Hand-over after the visit. The customer is a components maker with its own lines and toolroom. It already sells radio-control spares to hobby shops and now wants a complete truck to sell them for: a 1/10 electric 4x4 monster truck chassis, ready to drive, 50,000 a year.

It stocks 540-size motors, standard-size servos, three-channel 2.4 GHz receivers and six-cell 7.2 V packs (135 x 47 x 24 mm, 2 Ah), so these must fit. Wheels must go on the common 12 mm hexagon. Its printed shell weighs 0.15 kg and is cut for a wheelbase of 275 mm, give or take 5 mm. It drills the mounting holes to suit us.

What they ask for:
- With wheels straight, no more than 440 x 350 mm in plan, to suit the carton. No more than 2.4 kg with battery, without shell.
- 86 W at 7.2 V and nine minutes' driving on a charge.
- 30 km/h on the flat, and a 15-degree firm ramp climbed from standstill.
- 35 mm of ground clearance standing, and 35 mm of travel at every wheel.
- A U-turn within 2 m.
- Use on dry grass, gravel and sand. It gets jumped: a 0.3 m drop onto its wheels must do no damage, and a kerb hit on a front wheel must not strip the servo.
- The motor goes off if the radio signal is lost.
- The battery comes out without tools.

Every spare is a stock number in hundreds of shops. They want no left and right versions of drive, suspension or steering parts. Tyres may be handed.

The cost target is 60 euros ex works, including motor, servo, receiver and battery, but not shell, transmitter or charger. They were firm on that: the shelf price is already fixed.

---

## What the jumps and the ramp ask for

With its shell the truck weighs about 2.3 kg, or 22.6 N.

- **Drop.** 0.3 m gives 6.8 J. Stopped over 43 mm of wheel travel and an assumed 10 mm of tyre, that is 128 N on average beyond its weight. I take about twice that as the peak, landing on two wheels: 125 N per wheel. A kerb gets the same 125 N, pushing backward.
- **Ramp.** 22.6 N x sin 15° plus 1 N of rolling drag is 7 N at the tyres.
- **Stall.** A 540 motor stalls at 0.2 N m. If one axle is in the air, the other must carry all of it.

## One motor, two gearboxes alike

| Choice | Option | Verdict |
|---|---|---|
| Drive | One motor, lengthwise shaft, two bevel gearboxes | Chosen: all torque can reach the axle that grips |
| | A motor at each axle | 159 g and a second motor to pay for; an axle in the air takes half the drive with it |
| | One motor and a belt | Gravel gets between belt and pulley |
| Axles | Independent, lower arm and upper link | Chosen: gearboxes ride on the springs |
| | Solid axles | A 40.6 mm gear housing on the axle still clears the ground by nearly 40 mm, but its mass hits every bump |
| Shocks | Two per corner, either side of the tower | Chosen: about 0.6 N m of bending in the tower plate |
| | One per corner | 192 N, at least 12.2 mm off the plate's middle: 2.3 N m or more |

The 60 euros settle the first row. They also rule out a centre differential and a slipper clutch. Eight shocks are affordable only with moulded bodies, so turned aluminium is out.

The front and rear gearboxes are one design, turned half round.

## Gearing between 30 km/h and the ramp

A 17-tooth pinion drives a 64-tooth spur, then 13 teeth drive 38: 11.0:1 in all. On 120 mm tyres, 20,000 rpm gives 41 km/h unloaded. At the rated 0.03 N m, 15% of stall, the motor keeps about 85% of its speed: 35 km/h.

The ramp needs 7 N x 0.06 m / 11.0 / 0.8 = 0.048 N m. That is above the rating but a quarter of stall, so it suits short climbs.

At stall:

- **Spur.** 0.75 N m on a 19.2 mm radius is 39 N. On 5 mm acetal teeth of module 0.6 that is about 31 MPa.
- **Centre shaft.** 0.75 N m in a 3.6 mm neck is 82 MPa in shear. Aluminium holds.
- **Dogbones.** One axle takes 2.2 N m, 1.1 N m per wheel. A 3.2 mm neck sees 171 MPa, beyond aluminium's shear yield of about 160 MPa, so these are tempered alloy steel.

The motor moves 1.2 mm each way in slots to set the mesh. A die-cast mount carries it and the spur shaft's outer bearing.

## Arms, springs and a raised nose

Arms of 86 mm make the truck 310 mm wide when level. They hang 18° down and rise until the shocks shut, 26 mm later: 29° in front, 34° behind.

Each spring gives 0.25 N/mm with 1.7 N of preload. All eight store 1.0 J of the 6.8 J. Oil, tyres and the shocks' end stops must take the rest.

The nose rises 6° from a crease ahead of the steering, so a front wheel moves back about 4.5 mm as it rises over an obstacle.

A kerb hit puts 125 N x 104 mm on hinge eyes 34 mm apart, 380 N each. The load lies 4.6 mm from the gearbox, which bends the 3 mm pin to 660 MPa. Soft wire would stay bent; bolt steel hardened to class 10.9, which yields at 940 MPa, does not. Class 8.8 would not do.

An arm is the same above and below, and a knuckle turns over, so each serves both sides.

## Steering that yields before the servo

The servo's 17.5 mm horn pulls a 23.8 mm arm on one of two bellcranks. Their 22 mm arms push 28.9 mm steering arms. The servo's 0.4 N m becomes 0.71 N m at the kingpins. Turning both wheels at standstill takes about 2 x 0.9 x 5.7 N x 24 mm = 0.25 N m.

The driven arm sits on a 45° cam under a spring of 72 N (14.4 N/mm x 5 mm). I estimate that it slips at 0.7 N m. The servo can put 0.54 N m there with the wheels straight and about 0.65 N m at full lock. A kerb slips it; whether steering at full lock does is open, as 0.65 is within a tenth of my estimate. The slip torque must be measured and the spring set by it.

## Plate, deck and wiring

The plate is 3 mm glass-filled nylon with walls that rise to 13 mm. Aluminium of that thickness weighs twice as much and would need separate ribs and rims. A deck 45 mm above it ties gearboxes, motor mount and steering posts together.

The pack's leads end in a keyed plug on the speed controller. Two leads run to the motor. The servo and throttle leads rise to the receiver on the deck.

## Materials and processes

| Pieces | Material | Process, and what it asks |
|---|---|---|
| Plate, deck, gearboxes, arms, hubs, towers, cranks | PA6-GF30 | Injection moulding: draft, even walls, cored bosses |
| Bumpers, rod ends, servo link, shock caps | PA6 | Injection moulding: tough, sockets stripped off the core |
| Spur, shock bodies and pistons | Acetal | Injection moulding; body threads cut afterwards |
| Bevel gears | 16MnCr5 | Metal injection moulding, case-hardened; teeth open toward one side |
| Cups, stub axles, pinion shafts | C45 | Turning, slotting; cups and axles hardened |
| Dogbones; centre shaft | 42CrMo4; 6061-T6 | Turning |
| Hinge pins; steering posts | 23MnB4; C10C | Cold heading |
| Motor mount | A380 | Die casting, then boring and tapping |
| Pin plates | 5052-H32 | Stamping |
| Tyres; rims; inserts | NR; ABS; foam | Moulding |

Motor, servo, receiver, pack, connectors, 17 ball bearings, dowels, clips and screws are bought.

## Building and repairing it

Differentials, gearboxes, hubs and shocks are built as units. The steering goes on the plate first, then the rear gearbox with the motor, the centre shaft and the front gearbox. Servo, controller, towers and corners follow, then the bumpers, deck and battery.

A 2 mm key reaches the motor screws through the gear guard, and the motor then slides forward out of its mount.

## Check against the brief

| Target | Verdict |
|---|---|
| Stocked units, 12 mm hexagon | Met |
| Wheelbase 275 ± 5 mm | Met: about 273 mm standing |
| 440 x 350 mm | Met: 395 x 310 mm |
| 2.4 kg | Met on an estimate of 2.15 kg; to be weighed |
| 86 W, nine minutes | Not shown: nine minutes at 12 A takes 1.8 of the pack's rated 2 Ah, and it gives less than its rating at that current; a pack must be run down at 12 A |
| 30 km/h; 15° ramp | To be tested: 35 km/h and 0.048 N m calculated |
| 35 mm clearance | To be tested: 39 mm under the hubs, but about 1 N of seal drag in each shock may hold the tail of the plate below 35 mm after a bump; if so, the rear springs need more preload |
| 35 mm travel | Met: 43 mm front, 49 mm rear |
| U-turn in 2 m | To be tested: about 1.65 m at 24° of lock without tyre slip, but with no centre differential the tyres must slip; if it runs wide, it needs a longer servo horn and later lock stops |
| Dry grass, gravel, sand | To be tested: the hub bearings have only their own shields; if sand gets past, they need rubber seals |
| 0.3 m drop | Missed on paper: the outer hub bearings are overloaded; the rest is to be tested |
| Kerb hit spares the servo | To be tested: about 0.5 N m reaches the servo before the cam slips, more than its own stall torque; its maker must confirm that the gears bear this, or the saver needs a softer spring |
| Motor off without signal | To be tested: the controller shuts off its whole bridge |
| Battery without tools | Met: one plug, two spring clips |
| No handed parts | Met; only the tyres are handed |
| 50,000 a year | Not shown: mould cavities and machine hours are still to be worked out |
| 60 euros | Not costed, which must be done before release; served by one motor, shared gearboxes, moulded shocks and no clutch |

At 125 N on a wheel, the outer hub bearing sees 125 x 18.5 / 7 = 330 N, about twice the static rating of its size. Hard jumping will wear it. Before release, a bearing of the same bore and width but larger outside diameter must take its place, with a static rating at least a quarter above 330 N, because the 125 N is a guess. The hubs must grow round it, which may cost more. The model still has the overloaded bearing and the smaller hubs.

Weak spots still open:
- Without a slipper clutch, landing under power shocks the plastic spur. The 31 MPa leaves that out; it must be worked out, and the teeth made wider if they fail.
- The one-piece servo link may buckle in a kerb hit near full lock when the nylon is moist. Its 3.6 mm rod must become thicker.

design.py (build123d, millimetres) builds the pieces and their assembly, and ends with product, the parts list, where each made piece names the folder of its shop programs. Its other words: bodies: what moves as one, the first standing still; joins: how the copies of a body hold; joints: a tree, each at 0 in the pose drawn; stops: copies that meet at the end of a range; loops: pins that close a linkage; couples: gears, screws, belts and cables; followers: pushed along until they touch; rolls: how it runs on the floor; springs: their two ends; cables: drawn only; order: each copy with the way it comes from, and how far; show: about six seconds of the product at work; along: threaded on before the wire is fixed; carries: the load of its use; yearly: how many are made in a year; spec: the ratings, loads, sizes and flows of such a product; drives: what moves each axis. Part 1 of 4:

FILE: design.py
"""1/10 electric 4x4 monster truck chassis: one motor, a centre shaft, two bevel differentials, double-wishbone corners with twin shocks."""

from functools import cache
from math import acos, asin, atan, atan2, cos, degrees, hypot, pi, radians, sin, sqrt, tan

from build123d import *


# Chassis sizes run from the middle of the plate's underside, nose at -x. The sizes of an end run from
# the plate's top under its differential, +x toward its bumper. A third number in an outline is a corner radius.
DRAFT, PIN_DRAFT = 1, 0.6
SIDES = (1, -1)
SCREW, PILOT, CLEAR, BOSS, HEAD = 3, 2.4, 3.3, 6.4, 6  # self-tappers: shank, pilot hole, clearance hole, boss, countersunk head
TAP_DRILL = 2.5  # M3
TIGHT, LEAD = 0.03, 0.4  # a steel pin or ring in nylon; a lead-in chamfer
LARGE_BEARING, SMALL_BEARING, BEARING_W = (10, 15), (5, 10), 4  # 6700 and MR105

# Chassis plate
AXLE_X, PLATE_T = 137.5, 3
KICK, KICK_X = 6, -111.3  # the nose rises from this crease
NECK = 22.5
PLATE_OUTLINE = [(-171.8, NECK, 1.5), (-160.5, NECK, 1.5), (-159.5, 31.5, 3), (-152.5, 31.5, 3), (-150, NECK, 2), (-119.3, NECK, 3), (-90.8, 62.7, 8), (85.6, 70.5, 8),
                 (111.8, 39.6, 10), (115.7, NECK, 3.5), (146.5, NECK, 2), (150, 30, 2.5), (155.5, 30, 2.5), (155.8, 21.8, 1.5), (165.7, 15, 3)]
TUB_X, TUB_H, TUB_WALL = (-101, 109), 13, 2.2
SLOT_X, SLOT_PITCH, SLOTS, SLOT_Y, SLOT_SIZE = -55.3, 25.35, 6, -34.3, (6.4, 49)
RIB_Y, RIB_X, RIB_T, RIB_H = (-6.4, 4.4), (-80, 86), 1.8, 6
SPARE_SUNK = [(x, y) for x in (-42.5, 58.5) for y in (-57, -9.5)] + [(-5, 22), (46, 60), (80.5, 60.5)]
SPARE_PLAIN = [(x, y) for x in (-42.5, 58.5) for y in (-51, -15.5)]
SPRUE_AT, SPRUE_D = (1.4, 0), 8
ACCESS_D = 8
POST_AF, POST_RIM = 7, (11.4, 1.8)  # the hexagon foot of a steering or strap post, and the rim that it stands in

# Gearbox
SHAFT_H = 21  # differential and pinion axes over the plate
FOOT_X, FOOT_Y, PEG_X, PEG_D = (-8.2, 3), 17, 9.8, 5
WINDOW_Y, WINDOW = -5.6, (11.6, 9)
HINGE_Y, HINGE_Z, PIN = 22, 7.5, 3
WING_X = (-11.3, 13.8)
COVER_SCREWS = [(14.6, 34, 5), (12.4, 4.2, WING_X[1])]  # y, z, length in the cover
SEAT_Y, DRUM_R, DRUM_WALL = 9, 18.3, 2  # inner face of the differential's bearings
NOSE_SEATS = (-18.5, -24)  # the pinion shaft's bearings
SPINE_X, SPINE_Z = -22, 45  # where the deck is screwed on
TOWER_SCREW, BOSS_L = (8.5, 47.5), 9
TIE_X, TIE_T, TIE_TAB = (23, -23.5), 3, 5  # pin plates: front, rear

# Gears
PRESSURE = 22.5
FINAL_M, CROWN_Z, BEVEL_Z, FINAL_SHIFT = 0.9, 38, 13, 0.35
DIFF_M, SIDE_Z, PLANET_Z, DIFF_SHIFT = 0.7, 18, 10, 0.25
SPUR_M, SPUR_Z, PINION_Z, SPUR_W = 0.6, 64, 17, 5
BACKLASH = 0.16
CASE_R, CASE_FLOOR, CASE_BACK, GASKET_T, SHIM_T = 11.8, 6, 8.7, 0.5, 0.2
CASE_SCREW_R, PLANET_BACK, PLANET_PIN, STEM_PIN_Y, STEM_PIN = 9.4, 7.4, (2, 20), 4.9, (1.5, 7)
BEVEL_TOE, BEVEL_BACK, BEVEL_BORE = 12.6, 17.9, 4
STEM_SEAL, STEM_POCKET = (5, 1.5), (7.4, 2)

# Shafts and cups
CUP_D, CUP_BORE, CUP_SLOT, CUP_LEAD, STUB_LEAD, STEM_D = 10, 6.1, 2.2, 0.9, 2.1, 4.98
STUB_MOUTH, STUB_CONE = -4.1, 82  # the stub axle's cup: its mouth, from the kingpin, and the countersink that clears the dogbone's neck
BONE, BONE_BALL, BONE_D, BONE_NECK, DRIVE_PIN = 84, 6, 3.8, 3.2, (2, 10)  # between ball centres; 90 overall
BONE_REST = 7  # its slope with the truck's weight on the springs
PRESS_HOLE = DRIVE_PIN[0] - 0.02
CONE = 1 / tan(radians(59))  # a drill point's height over its radius
OUT_CUP = (2.9, 13.2, 22.4)  # stem's end, cup's back, mouth
INPUT_END, GRUB_X, FLAT, COLLAR_D, GRUB_L = -34.5, -31.6, 0.5, 12, 4
CUP_BACK, FRONT_MOUTH, REAR_MOUTH, PLUNGE = -28.2, -45, -72.5, 4.5
SPUR_X, SPUR_PIN_X, SPUR_PIN = -34.2, -41.8, (2, 14)

# Lower arms: u along the arm from its inner pin, v toward the bumper
ARM_L, ARM_T, ARM_WEB, DROOP = 86, 7, 5.8, 18
ARM_ROOT, COLLARS = (-18, -11.5, 14, 20.5), (-20.3, 22.8)
FORK, POCKET_V, POCKET_W, SHOCK_HOLES = 7.5, (-10.2, 20.8), 7, (56, 50)
ARM_END = ARM_L + ARM_T / 2
ARMS = {
    "front": dict(
        inboard=[(38, -15.8, 60), (62.5, -16.8, 2), (66, -14, 3)], outboard=[(81, 14, 8), (66, 20, 1.5), (65.5, 27.3, 2), (44, 27.5, 6), (22, 20.5, 8)], throat=64.5, pocket=(44, 62.5), shock=SHOCK_HOLES[0],
        marks=[(27, -2.2), (45.5, 16), (38, -13.2)],
        windows=[[(10, -13.2, 1), (35, -11.8, 1), (10, 11.5, 1)], [(11, 16.6, 1), (21, 16.2, 3), (40.8, 22.3, 1.5), (41.5, 14.2, 2), (26, 1.2, 1.5)],
                 [(28.5, -1.5, 1), (40.3, -12, 1.2), (40.3, -3.6, 0.8), (48.5, -3.6, 1), (48.5, 1.2, 0.8), (61, 1.2, 1), (61, 10, 1), (48.5, 10, 0.8), (48.5, 14.8, 1.2)]],
        recesses=[[(50.5, -4.7, 1), (62, -4.7, 1), (62, -0.6, 1), (50.5, -0.6, 1)], [(50.5, 11.8, 1), (63, 11.8, 2), (66, 9.2, 2), (80, 9.2, 1), (80, 12.6, 1), (67.5, 12.6, 2), (64, 15.6, 2), (50.5, 15.6, 1)],
                  [(66, -12.3, 1), (80, -12.3, 1), (80, -9.2, 1), (66, -9.2, 1)]]),
    "rear": dict(
        inboard=[(36, -15.8, 60), (62.5, -16.8, 2), (66, -14, 3)], outboard=[(76, 14, 8), (64.5, 20, 1.5), (64, 27, 2), (43, 27.3, 6), (20, 20.5, 8)], throat=72.5, pocket=(42, 61.5), shock=SHOCK_HOLES[1],
        marks=[],
        windows=[[(9.3, -13.2, 1), (33.5, -11.8, 1), (9.3, 11.3, 1)], [(10.5, 16.6, 1), (20, 16.2, 3), (39, 22.2, 1.5), (40, 14, 2), (25, 1.2, 1.5)],
                 [(27.5, -1.7, 1), (39, -12.2, 1.2), (39, -3.4, 0.8), (47.5, -3.4, 1), (47.5, 13, 1), (45, 13, 1)], [(51, 0.3, 1), (69, 0.3, 1), (69, 8.6, 1), (51, 8.6, 1)]],
        recesses=[[(51, -4.9, 1), (69, -4.9, 1), (69, -1.5, 1), (51, -1.5, 1)], [(50, 11, 1), (80, 9.8, 1), (80, 12.6, 1), (72, 13.2, 2), (64, 15.2, 2), (50, 15.2, 1)],
                  [(66, -12.3, 1), (80, -12.3, 1), (80, -9.2, 1), (66, -9.2, 1)]])}
FOOT_SCREW_L, OUTER_PIN_L, RECESS, EJECTOR_MARK = 12, 28, 1, (2.8, 0.2)

# Hubs: from the dogbone's outer ball, which lies on the kingpin; +y outward
HUB_PIN, HUB_LINK, HUB_W, LUG_W = (5.5, -17.4), (-8, 21), 14.6, 8.6
KNUCKLE_H, JAW_T, BARREL_R = 13.8, 3, 9.6
HUB_MOUTH, HUB_SEATS = -3.8, (3.5, 10.5)
STEER_BALL = (-28, -7)
LOCK_STOPS, STOP_SPAN = (24.2, 28), (6.5, 9.4)  # the knuckle's lugs meet the carrier at these angles, as outer and as inner wheel, so far from its middle
STUD_L, STUD_BOSS = 6, 6.2  # a ball stud's thread, and the nylon that it goes through
HEX_Y, HEX_AF, HEX_T, AXLE_END = 14.7, 12, 5, 29  # the usual 12 mm wheel hexagon
BUSH_D, BUSH_L, BUSH_FLANGE = 4.4, 3.3, 0.7

# Wheels
TYRE_R, TYRE_W, TREAD, CARCASS, ROWS, CROWN_ARC = 60, 57, 1.8, 2, 24, 18
RIM_R, RIM_W, BEAD_R, RIM_WALL, LIP_T, BEAD_W = 39, 52, 36, 1.8, 1.6, 4.4
WHEEL_Y, SPOKES, DISH, DISC_T = 24, 6, 17, 3
VENT_D = 2  # the glued tyre breathes through the rim's barrel
SHOULDER_GROOVE = [(55, -14.8), (55, -15.2), (59, -16.3), (59, -14.8)]  # its outer wall stands square to the crown
TREAD_BLOCKS = [  # one row: along the tread, across it
    [(-1, 20), (2.6, 20), (6.6, 30), (3, 30)], [(4, 20), (7.6, 20), (11, 30), (7.8, 30)],
    [(-0.5, 18.8), (-4, 14), (0, 8.3), (2.4, 8.3), (2.4, 10.6), (3.7, 10.6), (3.7, 8.3), (8.5, 8.3), (4.7, 14), (7.8, 18.8), (3.7, 18.8), (3.7, 16), (2.4, 16), (2.4, 18.8)],
    [(-0.2, 7), (-4.2, 0.4), (3.4, 0.4)], [(1, 7.2), (4.7, 0.8), (8.3, 7.2)],
    [(-4.6, -0.7), (-6.9, -5.2), (-2.7, -5.2), (-0.4, -0.7)], [(0.8, -0.7), (-1.5, -5.2), (2.5, -5.2), (4.8, -0.7)],
    [(-7.4, -6.3), (-9.7, -10.8), (-5.5, -10.8), (-3.2, -6.3)], [(-2, -6.3), (-4.3, -10.8), (-0.3, -10.8), (2, -6.3)],
    [(-9, -11.9), (-7.6, -14.5), (1.5, -14.5), (0.1, -11.9)],
    [(-7.3, -15), (-4.2, -21), (-0.6, -21), (-0.6, -18.8), (0.7, -18.8), (0.7, -21), (4.8, -21), (1.8, -15)],
    [(-3.6, -22.1), (-0.6, -30), (2.8, -30), (0, -22.1)], [(1.4, -22.1), (4.2, -30), (7.6, -30), (5, -22.1)]]

# Links and ball joints
BALL, BALL_H, EYE_R, EYE_T, SHANK_D = 5.8, 5, 4.3, 3.2, 6
SHORT_END, LONG_END, END_THREAD = 20, 31, 8
SERVO_LINK_L, SERVO_LINK_D, LIP_W = 52.5, 3.6, 4  # between its eyes
BUCKLE_L, BUCKLE_HEX, BUCKLE_AF = 34, 14, 5.5
BUCKLE_MARK = (5, -5.2, -4.6)  # a groove marks the left-hand end
LINK_AT, TOWER_T = (22, 43), 4

# Shocks: sizes run from the upper eye, the rod toward -z. They hold 200 cSt silicone oil
SHOCK_L, STROKE, SHOCK_TOP_Y, PIVOT_L = 101, 26, (45, 33), 6.8
SHOCK_BORE, SHOCK_D, ROD_D, CAP_D = 9, 12, 3, 15
CAP_Z, BODY_TOP, FLANGE_Z, FLOOR_Z, BODY_END = (-6, -18.2), -13.3, (-19.7, -21.2), -45, -52
TOP_THREAD, SEAL_THREAD, FINE = 12, 9, 0.75
CLIP_T, CLIP_GROOVE, PISTON_T, SEAL_CORD = 0.6, 2.3, 2, 2
SPRING_D, SPRING_WIRE, SPRING_COILS, SPRING_FREE, SPRING_TOP = 15, 1, 15, 64, -24  # 0.25 N/mm, 1.7 N of preload against 1 N of seal drag: the truck sinks a third of its travel
SEAT_Z = SHORT_END - SHOCK_L
ROD_Z = (FLOOR_Z + 2 * CLIP_T + PISTON_T + 1.2, SEAT_Z - 7)
POST_Y, POST_Z, POST_H = 20, (73, 63), 44  # body posts: screw, peg
STAY_X, STAY_Z, STAY_D, STAY_FLOOR = 11, 47, 10, 3  # where a bumper's stay is screwed to the tower

# Steering, in chassis sizes. The track rods lie nearly parallel to the arms, which keeps the toe within 0.7 degrees over the whole travel
CRANK_X, CRANK_Y, CROSS_R, CRANK_R = -88.7, 24.5, 13, 22
CRANK_Z, CRANK_T, LEVER_T, SLEEVE_Z, SLEEVE_D, POST_TOP = 10, 3, 4, (7.5, 44), 8, 44.3
CAM_Z, CAM_RISE, SAVER_Z, SAVER_R, SAVER_NUT_Z = 18, 4, 25.5, 23.8, 39.5
SERVO_SCREW_X, SERVO_SCREW_Y, SERVO_PEG_Y, SERVO_PEG_D = (-76.1, -26.6), 22.2, 30.4, 4
SERVO_Y, SERVO_Z, HORN_R, HORN_Y, STEER = 34.5, 13.2, 17.5, (12.1, 17), (-45, 45)
SERVO_CASE, SERVO_EARS, SERVO_HOLES, SERVO_AXIS = (40.4, 20, 10, 26.7), (54.5, 2.5), (49.5, 10), 10.1  # standard-size servo
SPLINE_TEETH, SPLINE_D, SPLINE_ROOT, SPLINE_TOP = 25, 5.9, 5.4, 15.4  # the usual 25T servo spline

# Motor, deck and electrics, in chassis sizes
AXIS_Z = PLATE_T + SHAFT_H
MOTOR_Y = SPUR_M * (SPUR_Z + PINION_Z) / 2
MOTOR_D, MOTOR_L, MOTOR_BOSS, MOTOR_SHAFT, MOTOR_SCREWS = 35.8, 50, (13, 4.5), (3.175, 15), 25  # 540 can
MOTOR_TURN, MESH_TRAVEL = 25, 1.2  # so turned, both of its screws lie clear of the rear suspension
MOUNT_X, MOUNT_T, MOUNT_WEB, MOUNT_FEET, MOUNT_TOPS, MOUNT_LUG = 88, 7, 3, (-12.7, 11, 34), (-8, 10), (7.4, 10)
MOUNT_SCREW_X, MOUNT_TABS, MOUNT_TAB = 92, (-19, 22.5), (5, 1.2)
PINION_X, PINION_HUB, PINION_W = 92.8, (8.5, 5), 6
GUARD_SCREW, GUARD_X, GUARD_Y, GUARD_TOP = (100.5, 41.4), (MOUNT_X + MOUNT_WEB + 0.2, 107.5), (-23, 39.6), 46.9
SINK_X, SINK_L = 52, 30
DECK_Z, DECK_T, PILLAR_AT, AERIAL_AT, AERIAL_L, AERIAL_TUBE = 48, 2.5, (1.1, 9.1), (-72, -5), 70, (1.6, 3)
PACK, PACK_AT, STRAP_POSTS = (135, 47, 24), (7, -31.2), [(-74.5, -42), (91.2, -29)]  # six sub-C cells
ESC_AT, ESC_CASE, ESC_WALL, ESC_BOARD, LID_H = (-1.3, 38.5), (40, 49, 15), 1.5, (36, 45, 1.6), 4.5  # the motor slides out of its mount behind it
POWER_AT, SWITCH_AT, POLE_PITCH = (-13.6, 0), (-13.6, 15), 7.2
ESC_PADS = {"battery": [(POWER_AT[0], s * POLE_PITCH / 2) for s in SIDES], "motor": [(14.7, -6.7), (14.7, 6.7)], "receiver": [(x, -20.3) for x in (-9.5, -6.5, -3.5)]}
COOLER, COOLER_X, COOLER_FINS, FIN_T, PAD_T, PAD_GAP = (18, 34, 18), 1.4, 9, 1.2, 1, 0.8
RECEIVER, RECEIVER_X = (36, 22, 13), -42
BUMPERS = {  # screws (x, y), plane of the frame, where the skid leaves the foot, half width of the foot, its pockets, centre lines of the tubes (y, z)
    "front": dict(screw=(31, 17.7), x=44, toe=41, ears=5, foot=24, pocket=((33.8, 40.4), (16.8, 21.9), 5.6), tubes=[[(0, 19), (27, 19), (47, 24), (63, 33), (65, 42), (54, STAY_Z), (0, STAY_Z)], [(31, 20), (44, STAY_Z)]]),
    "rear": dict(screw=(23.6, 11), x=38.5, toe=25, ears=3, foot=15, pocket=((26.2, 28.6), (9.6, 13.4), 4.6), tubes=[[(0, 21), (45, 21), (53, 27), (50, 34), (0, 34)], [(22, 21), (22, 34)], [(14, 34), (3.5, STAY_Z - 2)]])}
TUBE_D = 6

# What follows from these
HUB_Y = HINGE_Y + ARM_L * cos(radians(DROOP)) - HUB_PIN[0]
HUB_Z = HINGE_Z - ARM_L * sin(radians(DROOP)) - HUB_PIN[1]
BONE_Y = HUB_Y - sqrt(BONE**2 - (SHAFT_H - HUB_Z) ** 2)
SHOCK_FOOT = [(HINGE_Y + arm["shock"] * cos(radians(DROOP)), HINGE_Z - arm["shock"] * sin(radians(DROOP))) for arm in ARMS.values()]
SHOCK_TOP = [(top, z + sqrt(SHOCK_L**2 - (y - top) ** 2)) for top, (y, z) in zip(SHOCK_TOP_Y, SHOCK_FOOT)]
NOSE = Pos(KICK_X, 0, 0) * Rot(0, KICK, 0) * Pos(-KICK_X, 0, 0)
ENDS = [NOSE * Pos(-AXLE_X, 0, PLATE_T) * Rot(0, 0, 180), Pos(AXLE_X, 0, PLATE_T)]  # front, rear: on the chassis
CENTRE_BALLS = [(end * Pos(mouth + PLUNGE, 0, SHAFT_H)).position for end, mouth in zip(ENDS, (FRONT_MOUTH, REAR_MOUTH))]
CENTRE_L = (CENTRE_BALLS[1] - CENTRE_BALLS[0]).length
SERVO_X = sum(SERVO_SCREW_X) / 2 + SERVO_CASE[0] / 2 - SERVO_AXIS
STRAP_ANGLE = degrees(atan2(STRAP_POSTS[1][1] - STRAP_POSTS[0][1], STRAP_POSTS[1][0] - STRAP_POSTS[0][0]))
STRAP_FEET = [Pos(x, y) * Rot(0, 0, STRAP_ANGLE + turn) for (x, y), turn in zip(STRAP_POSTS, (90, 180))]  # one clip lies along x, the other across it
CRANK_FEET = [Pos(CRANK_X, -s * CRANK_Y) for s in SIDES]  # left, right
MOTOR_HOLES = [(MOTOR_Y - s * MOTOR_SCREWS / 2 * sin(radians(MOTOR_TURN)), AXIS_Z + s * MOTOR_SCREWS / 2 * cos(radians(MOTOR_TURN))) for s in SIDES]
ABOUT_X, ABOUT_Y = Plane.YZ, Plane.ZX
CUT = Mode.SUBTRACT


# ---------------------------------------------------------------- features
def outline(points, mode=Mode.ADD):
    """A closed outline in the open sketch."""
    with BuildLine() as line:
        FilletPolyline([p[:2] for p in points], radius=[p[2] if len(p) > 2 else 0 for p in points], close=True)
    face = Face(line.wire())
    add(face if face.normal_at().Z > 0 else -face, mode=mode)


def both_sides(half):
    """An outline that is symmetric about its first axis, from one half."""
    return [(a, -b, *r) for a, b, *r in half] + half[::-1]


def both_hands(half):
    """An outline that is symmetric about its second axis, from one half."""
    return half + [(-a, b, *r) for a, b, *r in half[::-1]]


def bar(a, b, width, mode=Mode.ADD):
    """A strip with round ends from a to b in the open sketch."""
    SlotCenterPoint(((a[0] + b[0]) / 2, (a[1] + b[1]) / 2), b, width, mode=mode)


def discs(d, *centres, mode=Mode.ADD):
    with Locations(*centres):
        Circle(d / 2, mode=mode)


def drawn(part, *heights, draft=DRAFT, mode=Mode.ADD):
    """Extrudes the last sketch by each height, its walls leaning in by the draft."""
    solids = []
    for face, plane in zip(part.pending_faces, part.pending_face_planes):
        for height in heights:
            prism = Solid.extrude(face, plane.z_dir * height)
            walls = [f for f in prism.faces() if abs(f.normal_at().dot(plane.z_dir)) < 1e-6]
            solids.append(prism.draft(walls, Plane(face.center(), z_dir=plane.z_dir * height), draft))
    part.pending_faces, part.pending_face_planes = [], []
    add(solids, mode=mode)


def revolved(profile, about=Plane.XY, mode=Mode.ADD):
    """Revolves an outline of (radius, height) about the plane's normal."""
    with BuildSketch(Plane(about.origin, about.x_dir, -about.y_dir)) as section:
        outline(profile)
    revolve(section.sketch, Axis(about.origin, about.z_dir), mode=mode)


def rod(d, start, end):
    run = Vector(end) - Vector(start)
    return Solid.make_cylinder(d / 2, run.length, Plane(start, z_dir=run))


def holes(*bores):
    """Round holes, each as (diameter, from, to)."""
    add([rod(*bore) for bore in bores], mode=CUT)


def cored(*bores):
    """Holes that core pins form, each as (diameter in the middle, mouth, tip)."""
    for d, mouth, tip in bores:
        run = Vector(tip) - Vector(mouth)
        taper = run.length / 2 * tan(radians(PIN_DRAFT))
        add(Solid.make_cone(d / 2 + taper, d / 2 - taper, run.length, Plane(mouth, z_dir=run)), mode=CUT)


def lead_ins(d, *mouths):
    """Chamfers at the mouths of holes, each as (place, way in)."""
    for at, into in mouths:
        revolved([(0, -0.1), (d / 2 + LEAD + 0.1, -0.1), (d / 2 - 0.2, LEAD + 0.2), (0, LEAD + 0.2)], Plane(at, z_dir=into), CUT)


def block(x, y, z, mode=Mode.ADD):
    add(Solid.make_box(x[1] - x[0], y[1] - y[0], z[1] - z[0], Plane((x[0], y[0], z[0]))), mode=mode)


def tapped(at, into, depth, drilled):
    """A blind M3 hole with the drill's point."""
    r = TAP_DRILL / 2
    revolved([(0, 0), (SCREW / 2, 0), (SCREW / 2, depth), (r, depth), (r, drilled), (0, drilled + r * CONE)], Plane(at, z_dir=into), CUT)


def ring(bore, d, z0, z1):
    return [(bore / 2, z0), (d / 2, z0), (d / 2, z1), (bore / 2, z1)]


def polar(r, angle):
    return r * cos(radians(angle)), r * sin(radians(angle))


def spur_outline(teeth, backlash):
    """Involute teeth of 20 degrees in the open sketch, one centred on +x."""
    pitch = SPUR_M * teeth / 2
    base, root, tip = pitch * cos(radians(20)), pitch - 1.25 * SPUR_M, pitch + SPUR_M
    involute = lambda r: tan(a := acos(min(base / r, 1))) - a
    half = lambda r: degrees((pi * SPUR_M / 2 - backlash) / (2 * pitch) + involute(pitch) - involute(r))
    foot = max(root, base)
    tooth = [Edge.make_three_point_arc(*[polar(r, s * half(r)) for r in (foot, (foot + tip) / 2, tip)]) for s in SIDES]
    tooth += [Edge.make_line(*[polar(r, s * half(r)) for r in (root, foot)]) for s in SIDES if foot > root]
    tooth += [Edge.make_three_point_arc(*[polar(tip, s * half(tip)) for s in (-1, 0, 1)]), Edge.make_three_point_arc(*[polar(root, a) for a in (half(root), 180 / teeth, 360 / teeth - half(root))])]
    add(Face(Wire([edge.rotate(Axis.Z, 360 * k / teeth, transform=True) for k in range(teeth) for edge in tooth])))


def bevel_cones(module, teeth, mate, shift):
    """Root, pitch and tip cone angles of a straight bevel gear, in radians."""
    pitch, distance = atan2(teeth, mate), module * hypot(teeth, mate) / 2
    return pitch - atan((1.25 - shift) * module / distance), pitch, pitch + atan((1 + shift) * module / distance)


def bevel_gaps(module, teeth, mate, shift, near, far):
    """Cuts spherical-involute gaps between two distances from the apex, which is the origin; the gear lies below it, a gap on +x."""
    root, pitch, tip = bevel_cones(module, teeth, mate, shift)
    base = asin(sin(pitch) * cos(radians(PRESSURE)))
    involute = lambda t: acos(cos(t) / cos(base)) / sin(base) - acos(tan(base) / tan(t)) if t > base else 0
    gap = (pi * module / 2 - 2 * shift * module * tan(radians(PRESSURE)) + BACKLASH / 2) / (module * teeth)
    half = lambda t: gap - involute(pitch) + involute(t) - 0.6 * max(base - t, 0)
    middle = Vector(sin(pitch), 0, -cos(pitch))
    cones = [root + (tip + 0.008 - root) * k / 4 for k in range(5)]
    sections = []
    for distance in (near, far):
        rays = [[Vector(sin(t) * cos(half(t)), s * sin(t) * sin(half(t)), -cos(t)) for t in cones] for s in SIDES]
        left, right = [[ray * (distance / ray.dot(middle)) for ray in flank] for flank in rays]
        over = (left[-1] + right[-1]) / 2 + Vector(cos(pitch), 0, sin(pitch)) * 0.2 * (left[-1] - right[-1]).length
        sections.append(Wire([Edge.make_spline(left), Edge.make_three_point_arc(left[-1], over, right[-1]), Edge.make_spline(right[::-1]), Edge.make_line(right[0], left[0])]))
    cutter = Solid.make_loft(sections, ruled=True)
    add([cutter.rotate(Axis.Z, 360 * k / teeth, transform=True) for k in range(teeth)], mode=CUT)


def socket():
    """The seat of a 5.8 ball, open toward both z."""
    Sphere(BALL / 2 + 0.05, mode=CUT)
    revolved([(0, -3), (4.3, -3), (2.7, -1.4), (2.7, 1.4), (4.3, 3), (0, 3)], mode=CUT)


def cup_bore(mouth, depth, way, lead=CUP_LEAD, angle=90):
    """The bore of a drive cup, with its lead-in, as part of a profile that runs from the mouth to the axis."""
    r = CUP_BORE / 2
    return [(r + lead, mouth), (r, mouth + way * lead / tan(radians(angle / 2))), (r, mouth + way * depth), (0, mouth + way * (depth + r * CONE))]


def cross_recess(z, across, depth):
    for turn in (0, 90):
        with BuildSketch(Plane.XZ.rotated((0, 0, turn))) as blade:
            outline([(-across / 2, z), (-0.5, z - depth), (0.5, z - depth), (across / 2, z)])
        extrude(blade.sketch, across / 9, both=True, mode=CUT)


# ---------------------------------------------------------------- chassis
def on_end(end, x, y):
    """A place on the plate's underside, given in the sizes of an end."""
    return ENDS[end] * Pos(x, y, -PLATE_T)


GEARBOX_SCREWS = [on_end(end, x, s * FOOT_Y) for end in (0, 1) for x in FOOT_X for s in SIDES]
BUMPER_SCREWS = [on_end(end, b["screw"][0], s * b["screw"][1]) for end, b in enumerate(BUMPERS.values()) for s in SIDES]
FLOOR_SCREWS = [Pos(x, y) for x, y in (*[(x, SERVO_SCREW_Y) for x in SERVO_SCREW_X], *STRAP_POSTS, PILLAR_AT, GUARD_SCREW)]
METAL_SCREWS = [Pos(x, y) for x, y in (*[(CRANK_X, s * CRANK_Y) for s in SIDES], *[(MOUNT_SCREW_X, y) for y in MOUNT_FEET])]
SINK_DEPTH = (HEAD - CLEAR) / 2 + 0.15


def kicked(z0, z1):
    """The plate's side view between two heights over its underside."""
    lean, reach = tan(radians(KICK / 2)), -AXLE_X - 80
    nose = lambda z: tuple((NOSE * Pos(reach, 0, z)).position)[::2]
    return [nose(z0), (KICK_X + z0 * lean, z0), (-reach, z0), (-reach, z1), (KICK_X + z1 * lean, z1), nose(z1)]


def make_chassis_plate():
    with BuildPart() as plate:
        with BuildSketch() as plan:
            outline(both_sides(PLATE_OUTLINE))
        extrude(amount=TUB_H)
        with BuildSketch(Plane.XZ):
            outline(kicked(0, PLATE_T))
        extrude(amount=100, both=True, mode=Mode.INTERSECT)
        with BuildSketch(Plane.XY.offset(PLATE_T)):  # side walls
            add(plan.sketch)
            add(offset(plan.sketch, -TUB_WALL, mode=Mode.PRIVATE), mode=CUT)
            outline(both_sides([(TUB_X[0], 80), (TUB_X[1], 80)]), Mode.INTERSECT)
        drawn(plate, TUB_H - PLATE_T)
        with BuildSketch(Plane.XY.offset(PLATE_T)):  # ribs beside the shaft and round the battery
            for y in RIB_Y:
                bar((RIB_X[0], y), (RIB_X[1], y), RIB_T)
            for s in SIDES:
                x = PACK_AT[0] + s * (PACK[0] / 2 + 1.5)
                bar((x, PACK_AT[1] - 18), (x, RIB_Y[0]), RIB_T)
            for k in (1, 2, 3):
                x, y = SLOT_X + (k + 0.5) * SLOT_PITCH, PACK_AT[1] - PACK[1] / 2 - 1.2
                bar((x - 6, y), (x + 6, y), RIB_T)
        drawn(plate, RIB_H)
        with BuildSketch(Plane.XY.offset(PLATE_T)):  # a rib behind the gear guard
            x = GUARD_X[1] + 0.1 + RIB_T / 2
            bar((x, -12), (x, 12), RIB_T)
        drawn(plate, TUB_H - PLATE_T)
        with BuildSketch(Plane.XY.offset(PLATE_T)):  # rims that place the posts and keep them from turning
            with Locations(*CRANK_FEET, *[foot * Rot(0, 0, 30) for foot in STRAP_FEET]):
                Circle(POST_RIM[0] / 2)
                RegularPolygon(POST_AF / 2 + 0.08, 6, major_radius=False, mode=CUT)
        drawn(plate, POST_RIM[1], draft=6)
        with BuildSketch(Plane.XY.offset(PLATE_T)):  # pockets for the motor mount's tabs
            with Locations(*[(MOUNT_X + MOUNT_WEB / 2, y) for y in MOUNT_TABS]):
                Rectangle(MOUNT_WEB + 0.3, MOUNT_TAB[0] + 0.3)
        drawn(plate, -MOUNT_TAB[1] - 0.2, draft=3, mode=CUT)
        with BuildSketch():  # battery slots, access holes, peg holes
            with Locations(*[(SLOT_X + k * SLOT_PITCH, SLOT_Y) for k in range(SLOTS)]):
                RectangleRounded(*SLOT_SIZE, 0.5)
            discs(ACCESS_D, *[(CRANK_X - CROSS_R, s * CRANK_Y) for s in SIDES])
            discs(SERVO_PEG_D, *[(x, SERVO_PEG_Y) for x in SERVO_SCREW_X])
            discs(CLEAR, *SPARE_PLAIN)
        extrude(amount=PLATE_T, mode=CUT)
        for end in (0, 1):  # what locates the gearboxes and the pin plates
            spot = lambda x, y: tuple((ENDS[end] * Pos(x, y, -1)).position)[:2]
            with BuildSketch():
                with Locations(spot(0, WINDOW_Y)):
                    RectangleRounded(*WINDOW, 1.5)
                with Locations(spot(TIE_X[end] + TIE_T / 2, 0)):
                    RectangleRounded(TIE_T + 0.5, TIE_TAB + 0.5, 0.4)
                discs(PEG_D, *[spot(PEG_X, s * FOOT_Y) for s in SIDES])
            extrude(amount=TUB_H, mode=CUT)
        sunk = [*GEARBOX_SCREWS, *BUMPER_SCREWS, *FLOOR_SCREWS, *METAL_SCREWS, *[Pos(x, y) for x, y in SPARE_SUNK]]
        add([place * Solid.make_cone(HEAD / 2 + 1.15, CLEAR / 2, SINK_DEPTH + 1, Plane.XY.offset(-1)) for place in sunk], mode=CUT)
        middles = [(place * Pos(0, 0, PLATE_T - 0.8)).position for place in sunk]
        holes(*[(CLEAR + 0.1, p - (0, 0, PLATE_T), p + (0, 0, 1.2 if p.Z > PLATE_T - 0.7 else 0.8)) for p in middles])
        revolved([(SPRUE_D / 2, 0), (SPRUE_D / 2 + 1.2, 0), (SPRUE_D / 2 + 0.9, 0.5), (SPRUE_D / 2 + 0.3, 0.5)], Plane(SPRUE_AT), CUT)
    return plate.part


DECK_PADS = [end * Pos(SPINE_X, 0, SPINE_Z) for end in ENDS]
DECK_SPOTS = [(MOUNT_SCREW_X, y) for y in MOUNT_TOPS]
DECK_EDGES, AERIAL_DROP = (-13, 15), AERIAL_AT[0] + 7.5


def make_upper_deck():
    front, rear = [pad.position.X for pad in DECK_PADS]
    left, right = DECK_EDGES
    posts = [(CRANK_X, s * CRANK_Y) for s in SIDES]
    with BuildPart() as deck:
        with BuildSketch(Plane.XY.offset(DECK_Z)) as plan:
            outline([(front - 7, -8, 5), (CRANK_X, -CRANK_Y - 12.5, 9), (-64, left, 12), (100, left, 5), (rear + 6, -6, 4), (rear + 6, 6, 4), (100, right, 5), (-64, right, 12), (CRANK_X, CRANK_Y + 12.5, 9), (front - 7, 8, 5)])
        drawn(deck, DECK_T)
        with BuildSketch(Plane.XY.offset(DECK_Z + DECK_T)):  # edge rib
            add(offset(plan.sketch_local, -0.3, mode=Mode.PRIVATE))
            add(offset(plan.sketch_local, -1.9, mode=Mode.PRIVATE), mode=CUT)
        drawn(deck, 3)
        for x, y in posts:  # cups that reach down to the steering posts
            revolved([(0, POST_TOP), (4.8, POST_TOP), (5.1, DECK_Z), (0, DECK_Z)], Plane((x, y, 0)))
            revolved([(0, POST_TOP), (CLEAR / 2, POST_TOP), (CLEAR / 2, POST_TOP + DECK_T), (3.1, POST_TOP + DECK_T), (3.3, DECK_Z + DECK_T), (0, DECK_Z + DECK_T)], Plane((x, y, 0)), CUT)
        revolved([(0, PLATE_T), (3.4, PLATE_T), (4.9, DECK_Z), (0, DECK_Z)], Plane(PILLAR_AT))  # pillar, cored from above
        revolved([(0, PLATE_T), (PILOT / 2 + 0.06, PLATE_T), (PILOT / 2 - 0.06, PLATE_T + 11), (1.9, PLATE_T + 11.5), (3.2, DECK_Z + DECK_T), (0, DECK_Z + DECK_T)], Plane(PILLAR_AT), CUT)
        revolved([(0, DECK_Z + DECK_T), (3.2, DECK_Z + DECK_T), (3, DECK_Z + 9.5), (1.9, DECK_Z + 9.5), (1.3, DECK_Z + 8.5), (0, DECK_Z + 8.5)], Plane(AERIAL_AT))
        holes((2.91, (*AERIAL_AT, DECK_Z + 1.5), (*AERIAL_AT, DECK_Z + 9.5)), *[(1.8, (x, AERIAL_AT[1], DECK_Z), (x, AERIAL_AT[1], DECK_Z + DECK_T)) for x in (AERIAL_AT[0], AERIAL_DROP)])
        pad = Plane(DECK_PADS[0])  # the front gearbox leans with the nose
        revolved([(0, 0), (4, 0), (4.4, 1), (3.4, DECK_T + 0.5), (0, DECK_T + 0.5)], pad)
        revolved([(0, -2), (4.8, -2), (3.9, 0), (0, 0)], pad, CUT)
        holes(*[(CLEAR + 0.3, (x, y, DECK_Z - 1), (x, y, DECK_Z + 5)) for x, y in (*DECK_SPOTS, (front + 0.15, 0), (rear, 0))])
    return deck.part


def bumper_tubes(kind, width):
    for line in BUMPERS[kind]["tubes"]:
        for a, b in zip(line, line[1:]):
            for s in SIDES:
                if a[0] and b[0] or s > 0:
                    bar((s * a[0] or -b[0], a[1]), (s * b[0] or -a[0], b[1]), width)


def bumper_pilots(kind):
    x, y = BUMPERS[kind]["screw"]
    return [(PILOT, (x, s * y, 0), (x, s * y, 8)) for s in SIDES]


def make_bumper(kind):
    """A tubular frame on a skid, whose foot is screwed to the plate and whose stay to the tower; the tubes are hollow toward the truck."""
    size = BUMPERS[kind]
    (screw_x, screw_y), toe, foot, low = size["screw"], size["toe"], size["foot"], size["tubes"][0][0][1] - 2
    back, heel = size["x"] - TUBE_D / 2, screw_x - 3.4
    with BuildPart() as bumper:
        with BuildSketch(ABOUT_X.offset(back)):
            outline(both_hands([(foot, -1), (foot, 9), (foot - 2, low)]))
        drawn(bumper, size["ears"], heel - back)
        with BuildSketch(Plane.XZ):  # the skid in side view
            outline([(heel, 0), (toe + size["ears"], 0), (back + size["ears"], low), (back, low), (toe + (back - toe) * 8 / low, 8), (heel, 7.7)])
        extrude(amount=foot, both=True, mode=Mode.INTERSECT)
        block((back + 3, back + 9), (5 - foot, foot - 5), (0, low), CUT)
        with BuildSketch(ABOUT_X.offset(heel)):  # cored between the screws
            outline(both_hands([(screw_y - 3, 3, 0.5), (screw_y - 3, low)]))
        drawn(bumper, toe - heel, mode=CUT)
        with BuildPart() as tubes:
            with BuildSketch(ABOUT_X.offset(back)):
                bumper_tubes(kind, TUBE_D)
            drawn(tubes, TUBE_D - 0.5, draft=3)
            fillet(tubes.faces().sort_by(Axis.X)[-1].edges(), 2)
            with BuildSketch(ABOUT_X.offset(back)):
                bumper_tubes(kind, 2.2)
            drawn(tubes, 3.4, draft=2, mode=CUT)
        with BuildSketch(ABOUT_X.offset(back)):  # the stay, hollow down to its screw
            discs(STAY_D, (0, STAY_Z))
        drawn(bumper, STAY_X - back, TUBE_D)
        revolved([(0, STAY_X), (CLEAR / 2, STAY_X), (CLEAR / 2, STAY_X + STAY_FLOOR), (3.05, STAY_X + STAY_FLOOR), (3.4, back + TUBE_D), (0, back + TUBE_D)], Plane((0, 0, STAY_Z), z_dir=(1, 0, 0)), CUT)
        (x0, x1), (y0, y1), depth = size["pocket"]
        with BuildSketch(Plane.XY.offset(8)):  # cored from above between screw and skid
            with Locations(*[((x0 + x1) / 2, s * (y0 + y1) / 2) for s in SIDES]):
                RectangleRounded(x1 - x0, y1 - y0, 0.8)
        drawn(bumper, -depth, mode=CUT)
        cored(*bumper_pilots(kind))
    return bumper.part


def make_front_bumper():
    return make_bumper("front")


def make_rear_bumper():
    return make_bumper("rear")


# ---------------------------------------------------------------- gearboxes
DIFF_AXIS = Plane((0, 0, SHAFT_H), (0, 0, 1), (0, 1, 0))
INPUT_AXIS = Plane((0, 0, SHAFT_H), (0, 1, 0), (1, 0, 0))
SPINE_PILOT = (PILOT, (SPINE_X, 0, SPINE_Z), (SPINE_X, 0, SHAFT_H + 7.2))


def foot_pilots(half):
    return [(PILOT, (FOOT_X[half], s * FOOT_Y, 0), (FOOT_X[half], s * FOOT_Y, 9.8)) for s in SIDES]


def face_bores(half):
    """The holes that open in the joint face: for the arms' pins, and for the screws."""
    screws = [(CLEAR + 0.1, y, z, length) for y, z, length in COVER_SCREWS] if half else [(PILOT, y, z, WING_X[0] if z < SHAFT_H else -BOSS_L) for y, z, *_ in (*COVER_SCREWS, TOWER_SCREW)]
    return [(d, (0, s * y, z), (end, s * y, z)) for d, y, z, end in ((PIN + 0.2, HINGE_Y, HINGE_Z, WING_X[half]), *screws) for s in SIDES]


def make_gearbox_half(half):
    """The case (0) carries the pinion, the cover (1) shuts the differential in; each has two wings for the arms' pins."""
    way, lip, (inner, outer) = 2 * half - 1, SEAT_Y + BEARING_W + 0.1, NOSE_SEATS
    large, small = LARGE_BEARING[1] / 2, SMALL_SEAT
    with BuildPart() as box:
        revolved(both_sides([(0, lip + 1.6), (9.5, lip + 1.2), (9.5, SEAT_Y + 2.6), (DRUM_R + DRUM_WALL, SEAT_Y + 2.1, 2)]), DIFF_AXIS)
        block(sorted((0, -way * 30)), (-30, 30), (-5, 50), CUT)
        with BuildSketch(ABOUT_X):  # wings
            for s in SIDES:
                outline([(s * 9, -1), (s * 20.3, -1), (s * 20.3, 3.4), (s * (HINGE_Y + 3.7), 3.8, 3), (s * (HINGE_Y + 3.7), HINGE_Z + 3.7, 3.6), (s * 9, HINGE_Z + 3.7)])
        drawn(box, WING_X[half])
        with BuildSketch(ABOUT_X):  # sole
            outline(both_hands([(10, -1), (10, 3.3)]))
        drawn(box, way * 9)
        y, z, length = COVER_SCREWS[0]
        with BuildSketch(ABOUT_X):
            for s in SIDES:
                bar((s * y, z), (s * (y - 2.4), z - 2), BOSS)
        drawn(box, length if half else -BOSS_L)
        block((-30, 30), (-30, 30), (-5, 0), CUT)
        with BuildSketch():  # the pad that sits in the plate's window
            with Locations((0, WINDOW_Y)):
                RectangleRounded(WINDOW[0] - 0.5, WINDOW[1] - 0.4, 1.5)
            outline(both_sides([(0, 20), (way * 20, 20)]), Mode.INTERSECT)
        extrude(amount=-1.5)
        with BuildSketch(ABOUT_X.offset(WING_X[1] if half else 0)):  # coring
            with Locations(*[(s * 17.1, 5.6) for s in SIDES]):
                RectangleRounded(3.2, 7, 1.2)
        drawn(box, -7.6 if half else -5, mode=CUT)
        if half:
            with BuildSketch():
                discs(PEG_D - 0.2, *[(PEG_X, s * FOOT_Y) for s in SIDES])
            drawn(box, -2.2, draft=7)
            holes(*[(5.9, (length, s * y, z), (length + 12, s * y, z)) for y, z, length in COVER_SCREWS for s in SIDES])
        else:
            revolved([(0, -10), (9.8, -10), (9.5, inner - 1.6), (7.4, inner - 1.6), (7.2, outer - BEARING_W), (0, outer - BEARING_W)], INPUT_AXIS)
            with BuildSketch(Plane.XY.offset(SHAFT_H + 5)):  # column for the deck, tied to the drum by a rib
                discs(7, (SPINE_X, 0))
            drawn(box, SPINE_Z - SHAFT_H - 5)
            with BuildSketch(Plane.XY.offset(SHAFT_H + 5)):
                bar((SPINE_X, 0), (-8, 0), 2.6)
            drawn(box, SPINE_Z - SHAFT_H - 7)
            y, z = TOWER_SCREW
            with BuildSketch(ABOUT_X):  # flange for the tower
                outline(both_hands([(10.5, 38), (y + 4, z - 4), (y + 4, z + 4, 4)]))
            drawn(box, -3)
            with BuildSketch(ABOUT_X):
                discs(BOSS, *[(s * y, z) for s in SIDES])
                outline(both_hands([(1.3, 38), (1.3, SPINE_Z - 1.9)]))
            drawn(box, -BOSS_L)
            revolved([(0, -10), (7.8, -10), (7.6, inner + 0.3), (small, inner + 0.3), (small, inner - BEARING_W), (4.2, inner - BEARING_W), (4.2, outer), (small, outer),
                      (small, outer - BEARING_W + 0.3), (small + 0.3, outer - BEARING_W), (0, outer - BEARING_W)], INPUT_AXIS, CUT)
            cored(SPINE_PILOT)
        revolved(both_sides([(0, lip + 3), (6.3, lip + 3), (6.3, lip), (large, lip), (large, SEAT_Y + 0.6), (DRUM_R, SEAT_Y + 0.1, 0.5)]), DIFF_AXIS, CUT)
        cored(*foot_pilots(half), *face_bores(half))
        lead_ins(PIN + 0.2, *[((half * WING_X[1], s * HINGE_Y, HINGE_Z), (-1, 0, 0)) for s in SIDES])
    return box.part


def make_gearbox_case():
    return make_gearbox_half(0)


def make_gearbox_cover():
    return make_gearbox_half(1)


TIE_OUTLINE = both_hands([(TIE_TAB / 2, -2.4, 1), (TIE_TAB / 2, 0.1, 0.3), (HINGE_Y - 2, 0.1, 3), (HINGE_Y + 4.6, HINGE_Z - 3.2, 3), (HINGE_Y + 4.6, HINGE_Z + 4.6, 4.5), (HINGE_Y - 4, HINGE_Z + 4.6, 4), (10, 8.5, 4)])


def make_pin_plate():
    with BuildPart() as plate:
        with BuildSketch():
            outline(TIE_OUTLINE)
            discs(PIN + 0.1, *[(s * HINGE_Y, HINGE_Z) for s in SIDES], mode=CUT)
        extrude(amount=TIE_T)
    return plate.part


def diff_screws():
    return [polar(CASE_SCREW_R, 45 + 90 * k) for k in range(4)]


def stem_pocket(way):
    """The seat of an output cup's seal."""
    floor = (0, 0, way * CASE_FLOOR)
    holes((STEM_POCKET[0], floor, (0, 0, way * (CASE_FLOOR + STEM_POCKET[1]))))
    lead_ins(STEM_POCKET[0], (floor, (0, 0, way)))


GATE_FLAT = 0.4


def make_diff_case():
    mouth, hub = GASKET_T - CASE_FLOOR, LARGE_BEARING[0] / 2
    with BuildPart() as case:
        revolved([(2.55, mouth), (CASE_R, mouth), (CASE_R - 0.25, CASE_BACK, 0.8), (5.7, CASE_BACK), (5.7, SEAT_Y), (hub, SEAT_Y), (hub, SEAT_Y + BEARING_W - 0.3), (hub - 0.3, SEAT_Y + BEARING_W), (2.55, SEAT_Y + BEARING_W)])
        with BuildSketch(Plane.XZ):  # a flat keeps the gate's stub off the crown wheel
            outline([(CASE_R - GATE_FLAT, mouth), (CASE_R + 1, mouth), (CASE_R + 1, CASE_BACK), (CASE_R - GATE_FLAT - 0.25, CASE_BACK)])
        extrude(amount=CASE_R, both=True, mode=CUT)
        with BuildSketch(Plane.XY.offset(mouth)):  # room for the gears; the stems' pins go in down the long grooves
            Circle(7.2)
            RectangleRounded(2 * PLANET_BACK + 0.5, 9.2, 0.5)
            RectangleRounded(2.4, 20.4, 0.5)
        drawn(case, CASE_FLOOR - mouth, draft=0.6, mode=CUT)
        with BuildSketch(Plane.XY.offset(mouth)):  # notches for the planets' pin
            RectangleRounded(20.5, 2.2, 0.3)
        drawn(case, 1.05 - mouth, draft=0.6, mode=CUT)
        stem_pocket(1)
        cored(*[(1.58, (x, y, mouth), (x, y, mouth + 12)) for x, y in diff_screws()])
    return case.part


def make_crown_wheel():
    tip, hub = tan(bevel_cones(FINAL_M, CROWN_Z, BEVEL_Z, -FINAL_SHIFT)[2]), LARGE_BEARING[0] / 2
    heel, toe = FINAL_M * CROWN_Z / 2 + 0.2, CASE_R + 0.4
    with BuildPart() as crown:
        revolved([(2.55, -CASE_FLOOR), (CASE_R + 0.1, -CASE_FLOOR), (toe, -toe / tip), (heel - 0.1, -(heel - 0.1) / tip), (heel, -CASE_BACK), (5.7, -CASE_BACK),
                  (5.7, -SEAT_Y), (hub, -SEAT_Y), (hub, -SEAT_Y - BEARING_W + 0.3), (hub - 0.3, -SEAT_Y - BEARING_W), (2.55, -SEAT_Y - BEARING_W)])
        bevel_gaps(FINAL_M, CROWN_Z, BEVEL_Z, -FINAL_SHIFT, 11.5, 20)
        stem_pocket(-1)
        for x, y in diff_screws():
            revolved([(0, -CASE_BACK), (2.15, -CASE_BACK), (1.1, 1.05 - CASE_BACK), (1.1, -CASE_FLOOR), (0, -CASE_FLOOR)], Plane((x, y, 0)), CUT)
    return crown.part


NOSE_FLAT = NOSE_SEATS[0] + 0.5


def make_bevel_pinion():
    tip, heel, r = tan(bevel_cones(FINAL_M, BEVEL_Z, CROWN_Z, FINAL_SHIFT)[2]), FINAL_M * BEVEL_Z / 2 + 1.15, BEVEL_BORE / 2
    with BuildPart() as pinion:
        revolved([(r, -BEVEL_TOE), (BEVEL_TOE * tip, -BEVEL_TOE), (heel, -heel / tip), (heel + 0.03, -BEVEL_BACK), (3.2, -BEVEL_BACK), (3.2, NOSE_SEATS[0]), (r + 0.3, NOSE_SEATS[0]), (r, NOSE_SEATS[0] + 0.3)])
        bevel_gaps(FINAL_M, BEVEL_Z, CROWN_Z, FINAL_SHIFT, 11.5, 21)
        block((-1.4, 1.4), (r - FLAT + 0.05, r + 0.1), (NOSE_FLAT + 0.3, -BEVEL_TOE))  # the flat that drives it
    return pinion.part


def make_side_gear():
    tip, back = tan(bevel_cones(DIFF_M, SIDE_Z, PLANET_Z, -DIFF_SHIFT)[2]), SHIM_T - CASE_FLOOR
    heel = DIFF_M * SIDE_Z / 2 + 0.2
    with BuildPart() as gear:
        revolved([(2.53, -3.2), (3.9, -3.2), (4.2, -4.2 / tip), (heel - 0.06, -(heel - 0.06) / tip), (heel, back), (2.53, back)])
        bevel_gaps(DIFF_M, SIDE_Z, PLANET_Z, -DIFF_SHIFT, 3.5, 9)
        block((-0.8, 0.8), (-STEM_PIN[1] / 2 - 0.3, STEM_PIN[1] / 2 + 0.3), (back, 0.8 - STEM_PIN_Y), CUT)
    return gear.part

def make_planet_gear():
    tip, heel, toe = tan(bevel_cones(DIFF_M, PLANET_Z, SIDE_Z, DIFF_SHIFT)[2]), DIFF_M * PLANET_Z / 2 + 0.65, 4.5
    with BuildPart() as gear:
        revolved([(1.05, -toe), (toe * tip, -toe), (heel, -heel / tip), (heel + 0.05, -PLANET_BACK), (1.05, -PLANET_BACK)])
        bevel_gaps(DIFF_M, PLANET_Z, SIDE_Z, DIFF_SHIFT, 3.8, 9.5)
    return gear.part


GASKET_D, GASKET_HOLE = (2 * CASE_R - 0.2, 14.2), 2.2


def make_diff_gasket():
    with BuildPart() as gasket:
        with BuildSketch():
            Circle(GASKET_D[0] / 2)
            Circle(GASKET_D[1] / 2, mode=CUT)
            discs(GASKET_HOLE, *diff_screws(), mode=CUT)
        extrude(amount=GASKET_T)
    return gasket.part


# ---------------------------------------------------------------- shafts and cups
def cup_slot(mouth, depth, width=CUP_SLOT):
    block((-CUP_D, CUP_D), (-width / 2, width / 2), sorted((mouth, mouth + depth)), CUT)


OUT_SLOT, STUB_SLOT, CENTRE_SLOT, STUB_SLOT_W = 7.8, 8.3, 7, 2.3
OUT_CUP_OUTSIDE = [(STEM_D / 2 - 0.3, OUT_CUP[0]), (STEM_D / 2, OUT_CUP[0] + 0.3), (STEM_D / 2, OUT_CUP[1]), (CUP_D / 2 - 0.4, OUT_CUP[1]), (CUP_D / 2, OUT_CUP[1] + 0.4), (CUP_D / 2, OUT_CUP[2])]
OUT_CUP_DEPTH = OUT_CUP[2] - OUT_CUP[1] - 0.5 - CUP_BORE / 2 * CONE


def make_output_cup():
    with BuildPart() as cup:
        revolved([(0, OUT_CUP[0]), *OUT_CUP_OUTSIDE, *cup_bore(OUT_CUP[2], OUT_CUP_DEPTH, -1)])
        cup_slot(OUT_CUP[2], -OUT_SLOT)
        holes((STEM_PIN[0] + 0.05, (0, -CUP_D, STEM_PIN_Y), (0, CUP_D, STEM_PIN_Y)))
    return cup.part


AXLE_PIN_Y, AXLE_THREAD, STUB_DEPTH = HEX_Y + DRIVE_PIN[0] / 2 + 0.05, (4, HEX_Y + HEX_T + 0.8), 6.9
STUB_OUTSIDE = [(1.6, AXLE_END), (2, AXLE_END - 0.4), (2, AXLE_THREAD[1] - 1.5), (STEM_D / 2, AXLE_THREAD[1] - 2), (STEM_D / 2, HUB_SEATS[1]), (3.2, HUB_SEATS[1]), (3.2, HUB_SEATS[0] + BEARING_W), (4.7, HUB_SEATS[0] + BEARING_W),
                (4.99, HUB_SEATS[0] + BEARING_W - 0.3), (4.99, HUB_SEATS[0]), (5.5, HUB_SEATS[0]), (5.5, STUB_MOUTH)]


def make_stub_axle():
    with BuildPart() as axle:
        revolved([(0, AXLE_END), *STUB_OUTSIDE, *cup_bore(STUB_MOUTH, STUB_DEPTH, 1, STUB_LEAD, STUB_CONE)])
        cup_slot(STUB_MOUTH, STUB_SLOT, STUB_SLOT_W)
        holes((DRIVE_PIN[0] + 0.05, (0, -CUP_D, AXLE_PIN_Y), (0, CUP_D, AXLE_PIN_Y)))
    return axle.part


INPUT_OUTSIDE = [(BEVEL_BORE / 2 - 0.3, -BEVEL_TOE - 0.2), (BEVEL_BORE / 2 + 0.02, -BEVEL_TOE - 0.8), (BEVEL_BORE / 2 + 0.02, NOSE_SEATS[0]), (STEM_D / 2, NOSE_SEATS[0]), (STEM_D / 2, INPUT_END + 0.3), (STEM_D / 2 - 0.3, INPUT_END)]
INPUT_FLAT = CUP_BACK - 1


def make_input_shaft():
    with BuildPart() as shaft:
        revolved([(0, INPUT_OUTSIDE[0][1]), *INPUT_OUTSIDE, (0, INPUT_END)])
        block((-STEM_D, STEM_D), (STEM_D / 2 - FLAT, STEM_D), (INPUT_END, INPUT_FLAT), CUT)
        block((-STEM_D, STEM_D), (BEVEL_BORE / 2 - FLAT, STEM_D), (NOSE_FLAT, 0), CUT)
    return shaft.part


INPUT_BORE, INPUT_BORE_END, CENTRE_DEPTH = 5, INPUT_END - 0.7, 7.2
COLLAR = [(3.1, CUP_BACK), (3.1, CUP_BACK - 0.4), (COLLAR_D / 2 - 0.3, CUP_BACK - 0.4), (COLLAR_D / 2, CUP_BACK - 0.7), (COLLAR_D / 2, SPUR_X)]
FRONT_CUP_OUTSIDE = [*COLLAR, (CUP_D / 2, SPUR_X - 1), (CUP_D / 2, FRONT_MOUTH)]
SPUR_SHAFT_OUTSIDE = [*COLLAR, (4.99, SPUR_X), (4.99, REAR_MOUTH + 0.3), (4.7, REAR_MOUTH)]


def centre_cup(outside, mouth):
    revolved([(0, CUP_BACK), *outside, *cup_bore(mouth, CENTRE_DEPTH, 1)])
    revolved([(0, CUP_BACK), (INPUT_BORE / 2, CUP_BACK), (INPUT_BORE / 2, INPUT_BORE_END), (0, INPUT_BORE_END - INPUT_BORE / 2 * CONE)], mode=CUT)
    cup_slot(mouth, CENTRE_SLOT)
    holes((SCREW, (0, 0, GRUB_X), (0, CUP_D, GRUB_X)))


def make_centre_cup():
    with BuildPart() as cup:
        centre_cup(FRONT_CUP_OUTSIDE, FRONT_MOUTH)
    return cup.part


def make_spur_shaft():
    with BuildPart() as shaft:
        centre_cup(SPUR_SHAFT_OUTSIDE, REAR_MOUTH)
        holes((PRESS_HOLE, (0, -CUP_D, SPUR_PIN_X), (0, CUP_D, SPUR_PIN_X)))
        lead_ins(PRESS_HOLE, ((0, CUP_D / 2, SPUR_PIN_X), (0, -1, 0)))
    return shaft.part


BONE_NECK_L, BONE_TIP, NECK_FILLET, CENTRE_D, CENTRE_NECK = 8, 2.8, 1, 6, 3.6


def neck_rise(d, neck):
    return (d - neck) / 2 / tan(radians(25))


def ball_ended(length, d, neck):
    """A shaft with a pinned ball at z = 0 and another at its length."""
    ball, r, middle = BONE_BALL / 2, neck / 2, length / 2
    root = Vector(r + NECK_FILLET, sqrt((ball + NECK_FILLET) ** 2 - (r + NECK_FILLET) ** 2))
    with BuildSketch(Plane.XZ) as section:
        with BuildLine():
            head = RadiusArc((sqrt(ball**2 - BONE_TIP**2), -BONE_TIP), root * (ball / root.length), -ball)
            TangentArc(head @ 1, (r, root.Y), tangent=head % 1)
            Polyline((r, root.Y), (r, BONE_NECK_L), (d / 2, BONE_NECK_L + neck_rise(d, neck)), (d / 2, middle), (0, middle), (0, -BONE_TIP), head @ 0)
        make_face()
        mirror(about=Plane.XZ.offset(-middle))
    revolve(section.sketch.rotate(Axis.Z, 90, transform=True), Axis.Z)
    holes(*[(PRESS_HOLE, (-BONE_BALL, 0, z), (BONE_BALL, 0, z)) for z in (0, length)])
    lead_ins(PRESS_HOLE, *[((ball, 0, z), (-1, 0, 0)) for z in (0, length)])


def make_dogbone():
    with BuildPart() as bone:
        ball_ended(BONE, BONE_D, BONE_NECK)
    return bone.part


def make_centre_shaft():
    with BuildPart() as shaft:
        ball_ended(CENTRE_L, CENTRE_D, CENTRE_NECK)
    return shaft.part


SPUR_HUB = SPUR_X - SPUR_PIN_X + 1.1


def make_spur_gear():
    rim = SPUR_M * SPUR_Z / 2 - 3
    with BuildPart() as spur:
        with BuildSketch():
            spur_outline(SPUR_Z, BACKLASH)
        extrude(amount=SPUR_W)
        for z, way in ((0, 1), (SPUR_W, -1)):
            revolved([(0, z), (rim, z), (rim - 0.3, z + way * 1.3), (0, z + way * 1.3)], mode=CUT)
        revolved([(0, 0), (7.8, 0), (8, SPUR_W / 2), (7.8, SPUR_HUB), (0, SPUR_HUB)])
        revolved([(0, 0), (CUP_D / 2 + 0.4, 0), (CUP_D / 2 + 0.03, 0.4), (CUP_D / 2 + 0.03, SPUR_HUB), (0, SPUR_HUB)], mode=CUT)
        block((-1.03, 1.03), (-CUP_D, CUP_D), (SPUR_HUB - 2.1, SPUR_HUB), CUT)
    return spur.part


PINION_BORE, PINION_BACKLASH = 3.2, 0.04


def make_motor_pinion():
    d, length = PINION_HUB
    with BuildPart() as pinion:
        with BuildSketch(Plane.XY.offset(length)):
            spur_outline(PINION_Z, PINION_BACKLASH)
        extrude(amount=PINION_W)
        add(rod(d, (0, 0, 0), (0, 0, length)))
        holes((PINION_BORE, (0, 0, 0), (0, 0, length + PINION_W)), (SCREW, (0, 0, length / 2), (0, d, length / 2)))
    return pinion.part


MOUNT_SEAT = 1.5  # the bearing's outer face, behind the motor's
MOUNT_NOSE = MOUNT_SEAT + BEARING_W + 0.5
MOUNT_TAPS = [((MOUNT_SCREW_X - MOUNT_X, y, z), (0, 0, s)) for ys, z, s in ((MOUNT_FEET, PLATE_T, 1), (MOUNT_TOPS, DECK_Z, -1)) for y in ys]
TAP_DEPTH, TAP_DRILLED, MOUNT_BORE = 6.5, 8, LARGE_BEARING[1] - 0.01  # a light fit that leaves the thin bearing its play; retaining compound secures it


def guard_section(inset, foot):
    left, right, top = GUARD_Y[0] + inset, GUARD_Y[1] - inset, GUARD_TOP - inset
    return [(left, foot), (right, foot), (right, top - 8, 8 - inset), (17, top, 20 - inset), (left, top, 19 - inset)]


def mesh_slots(width, *middles):
    for y, z in middles:
        bar((y - MESH_TRAVEL, z), (y + MESH_TRAVEL, z), width)
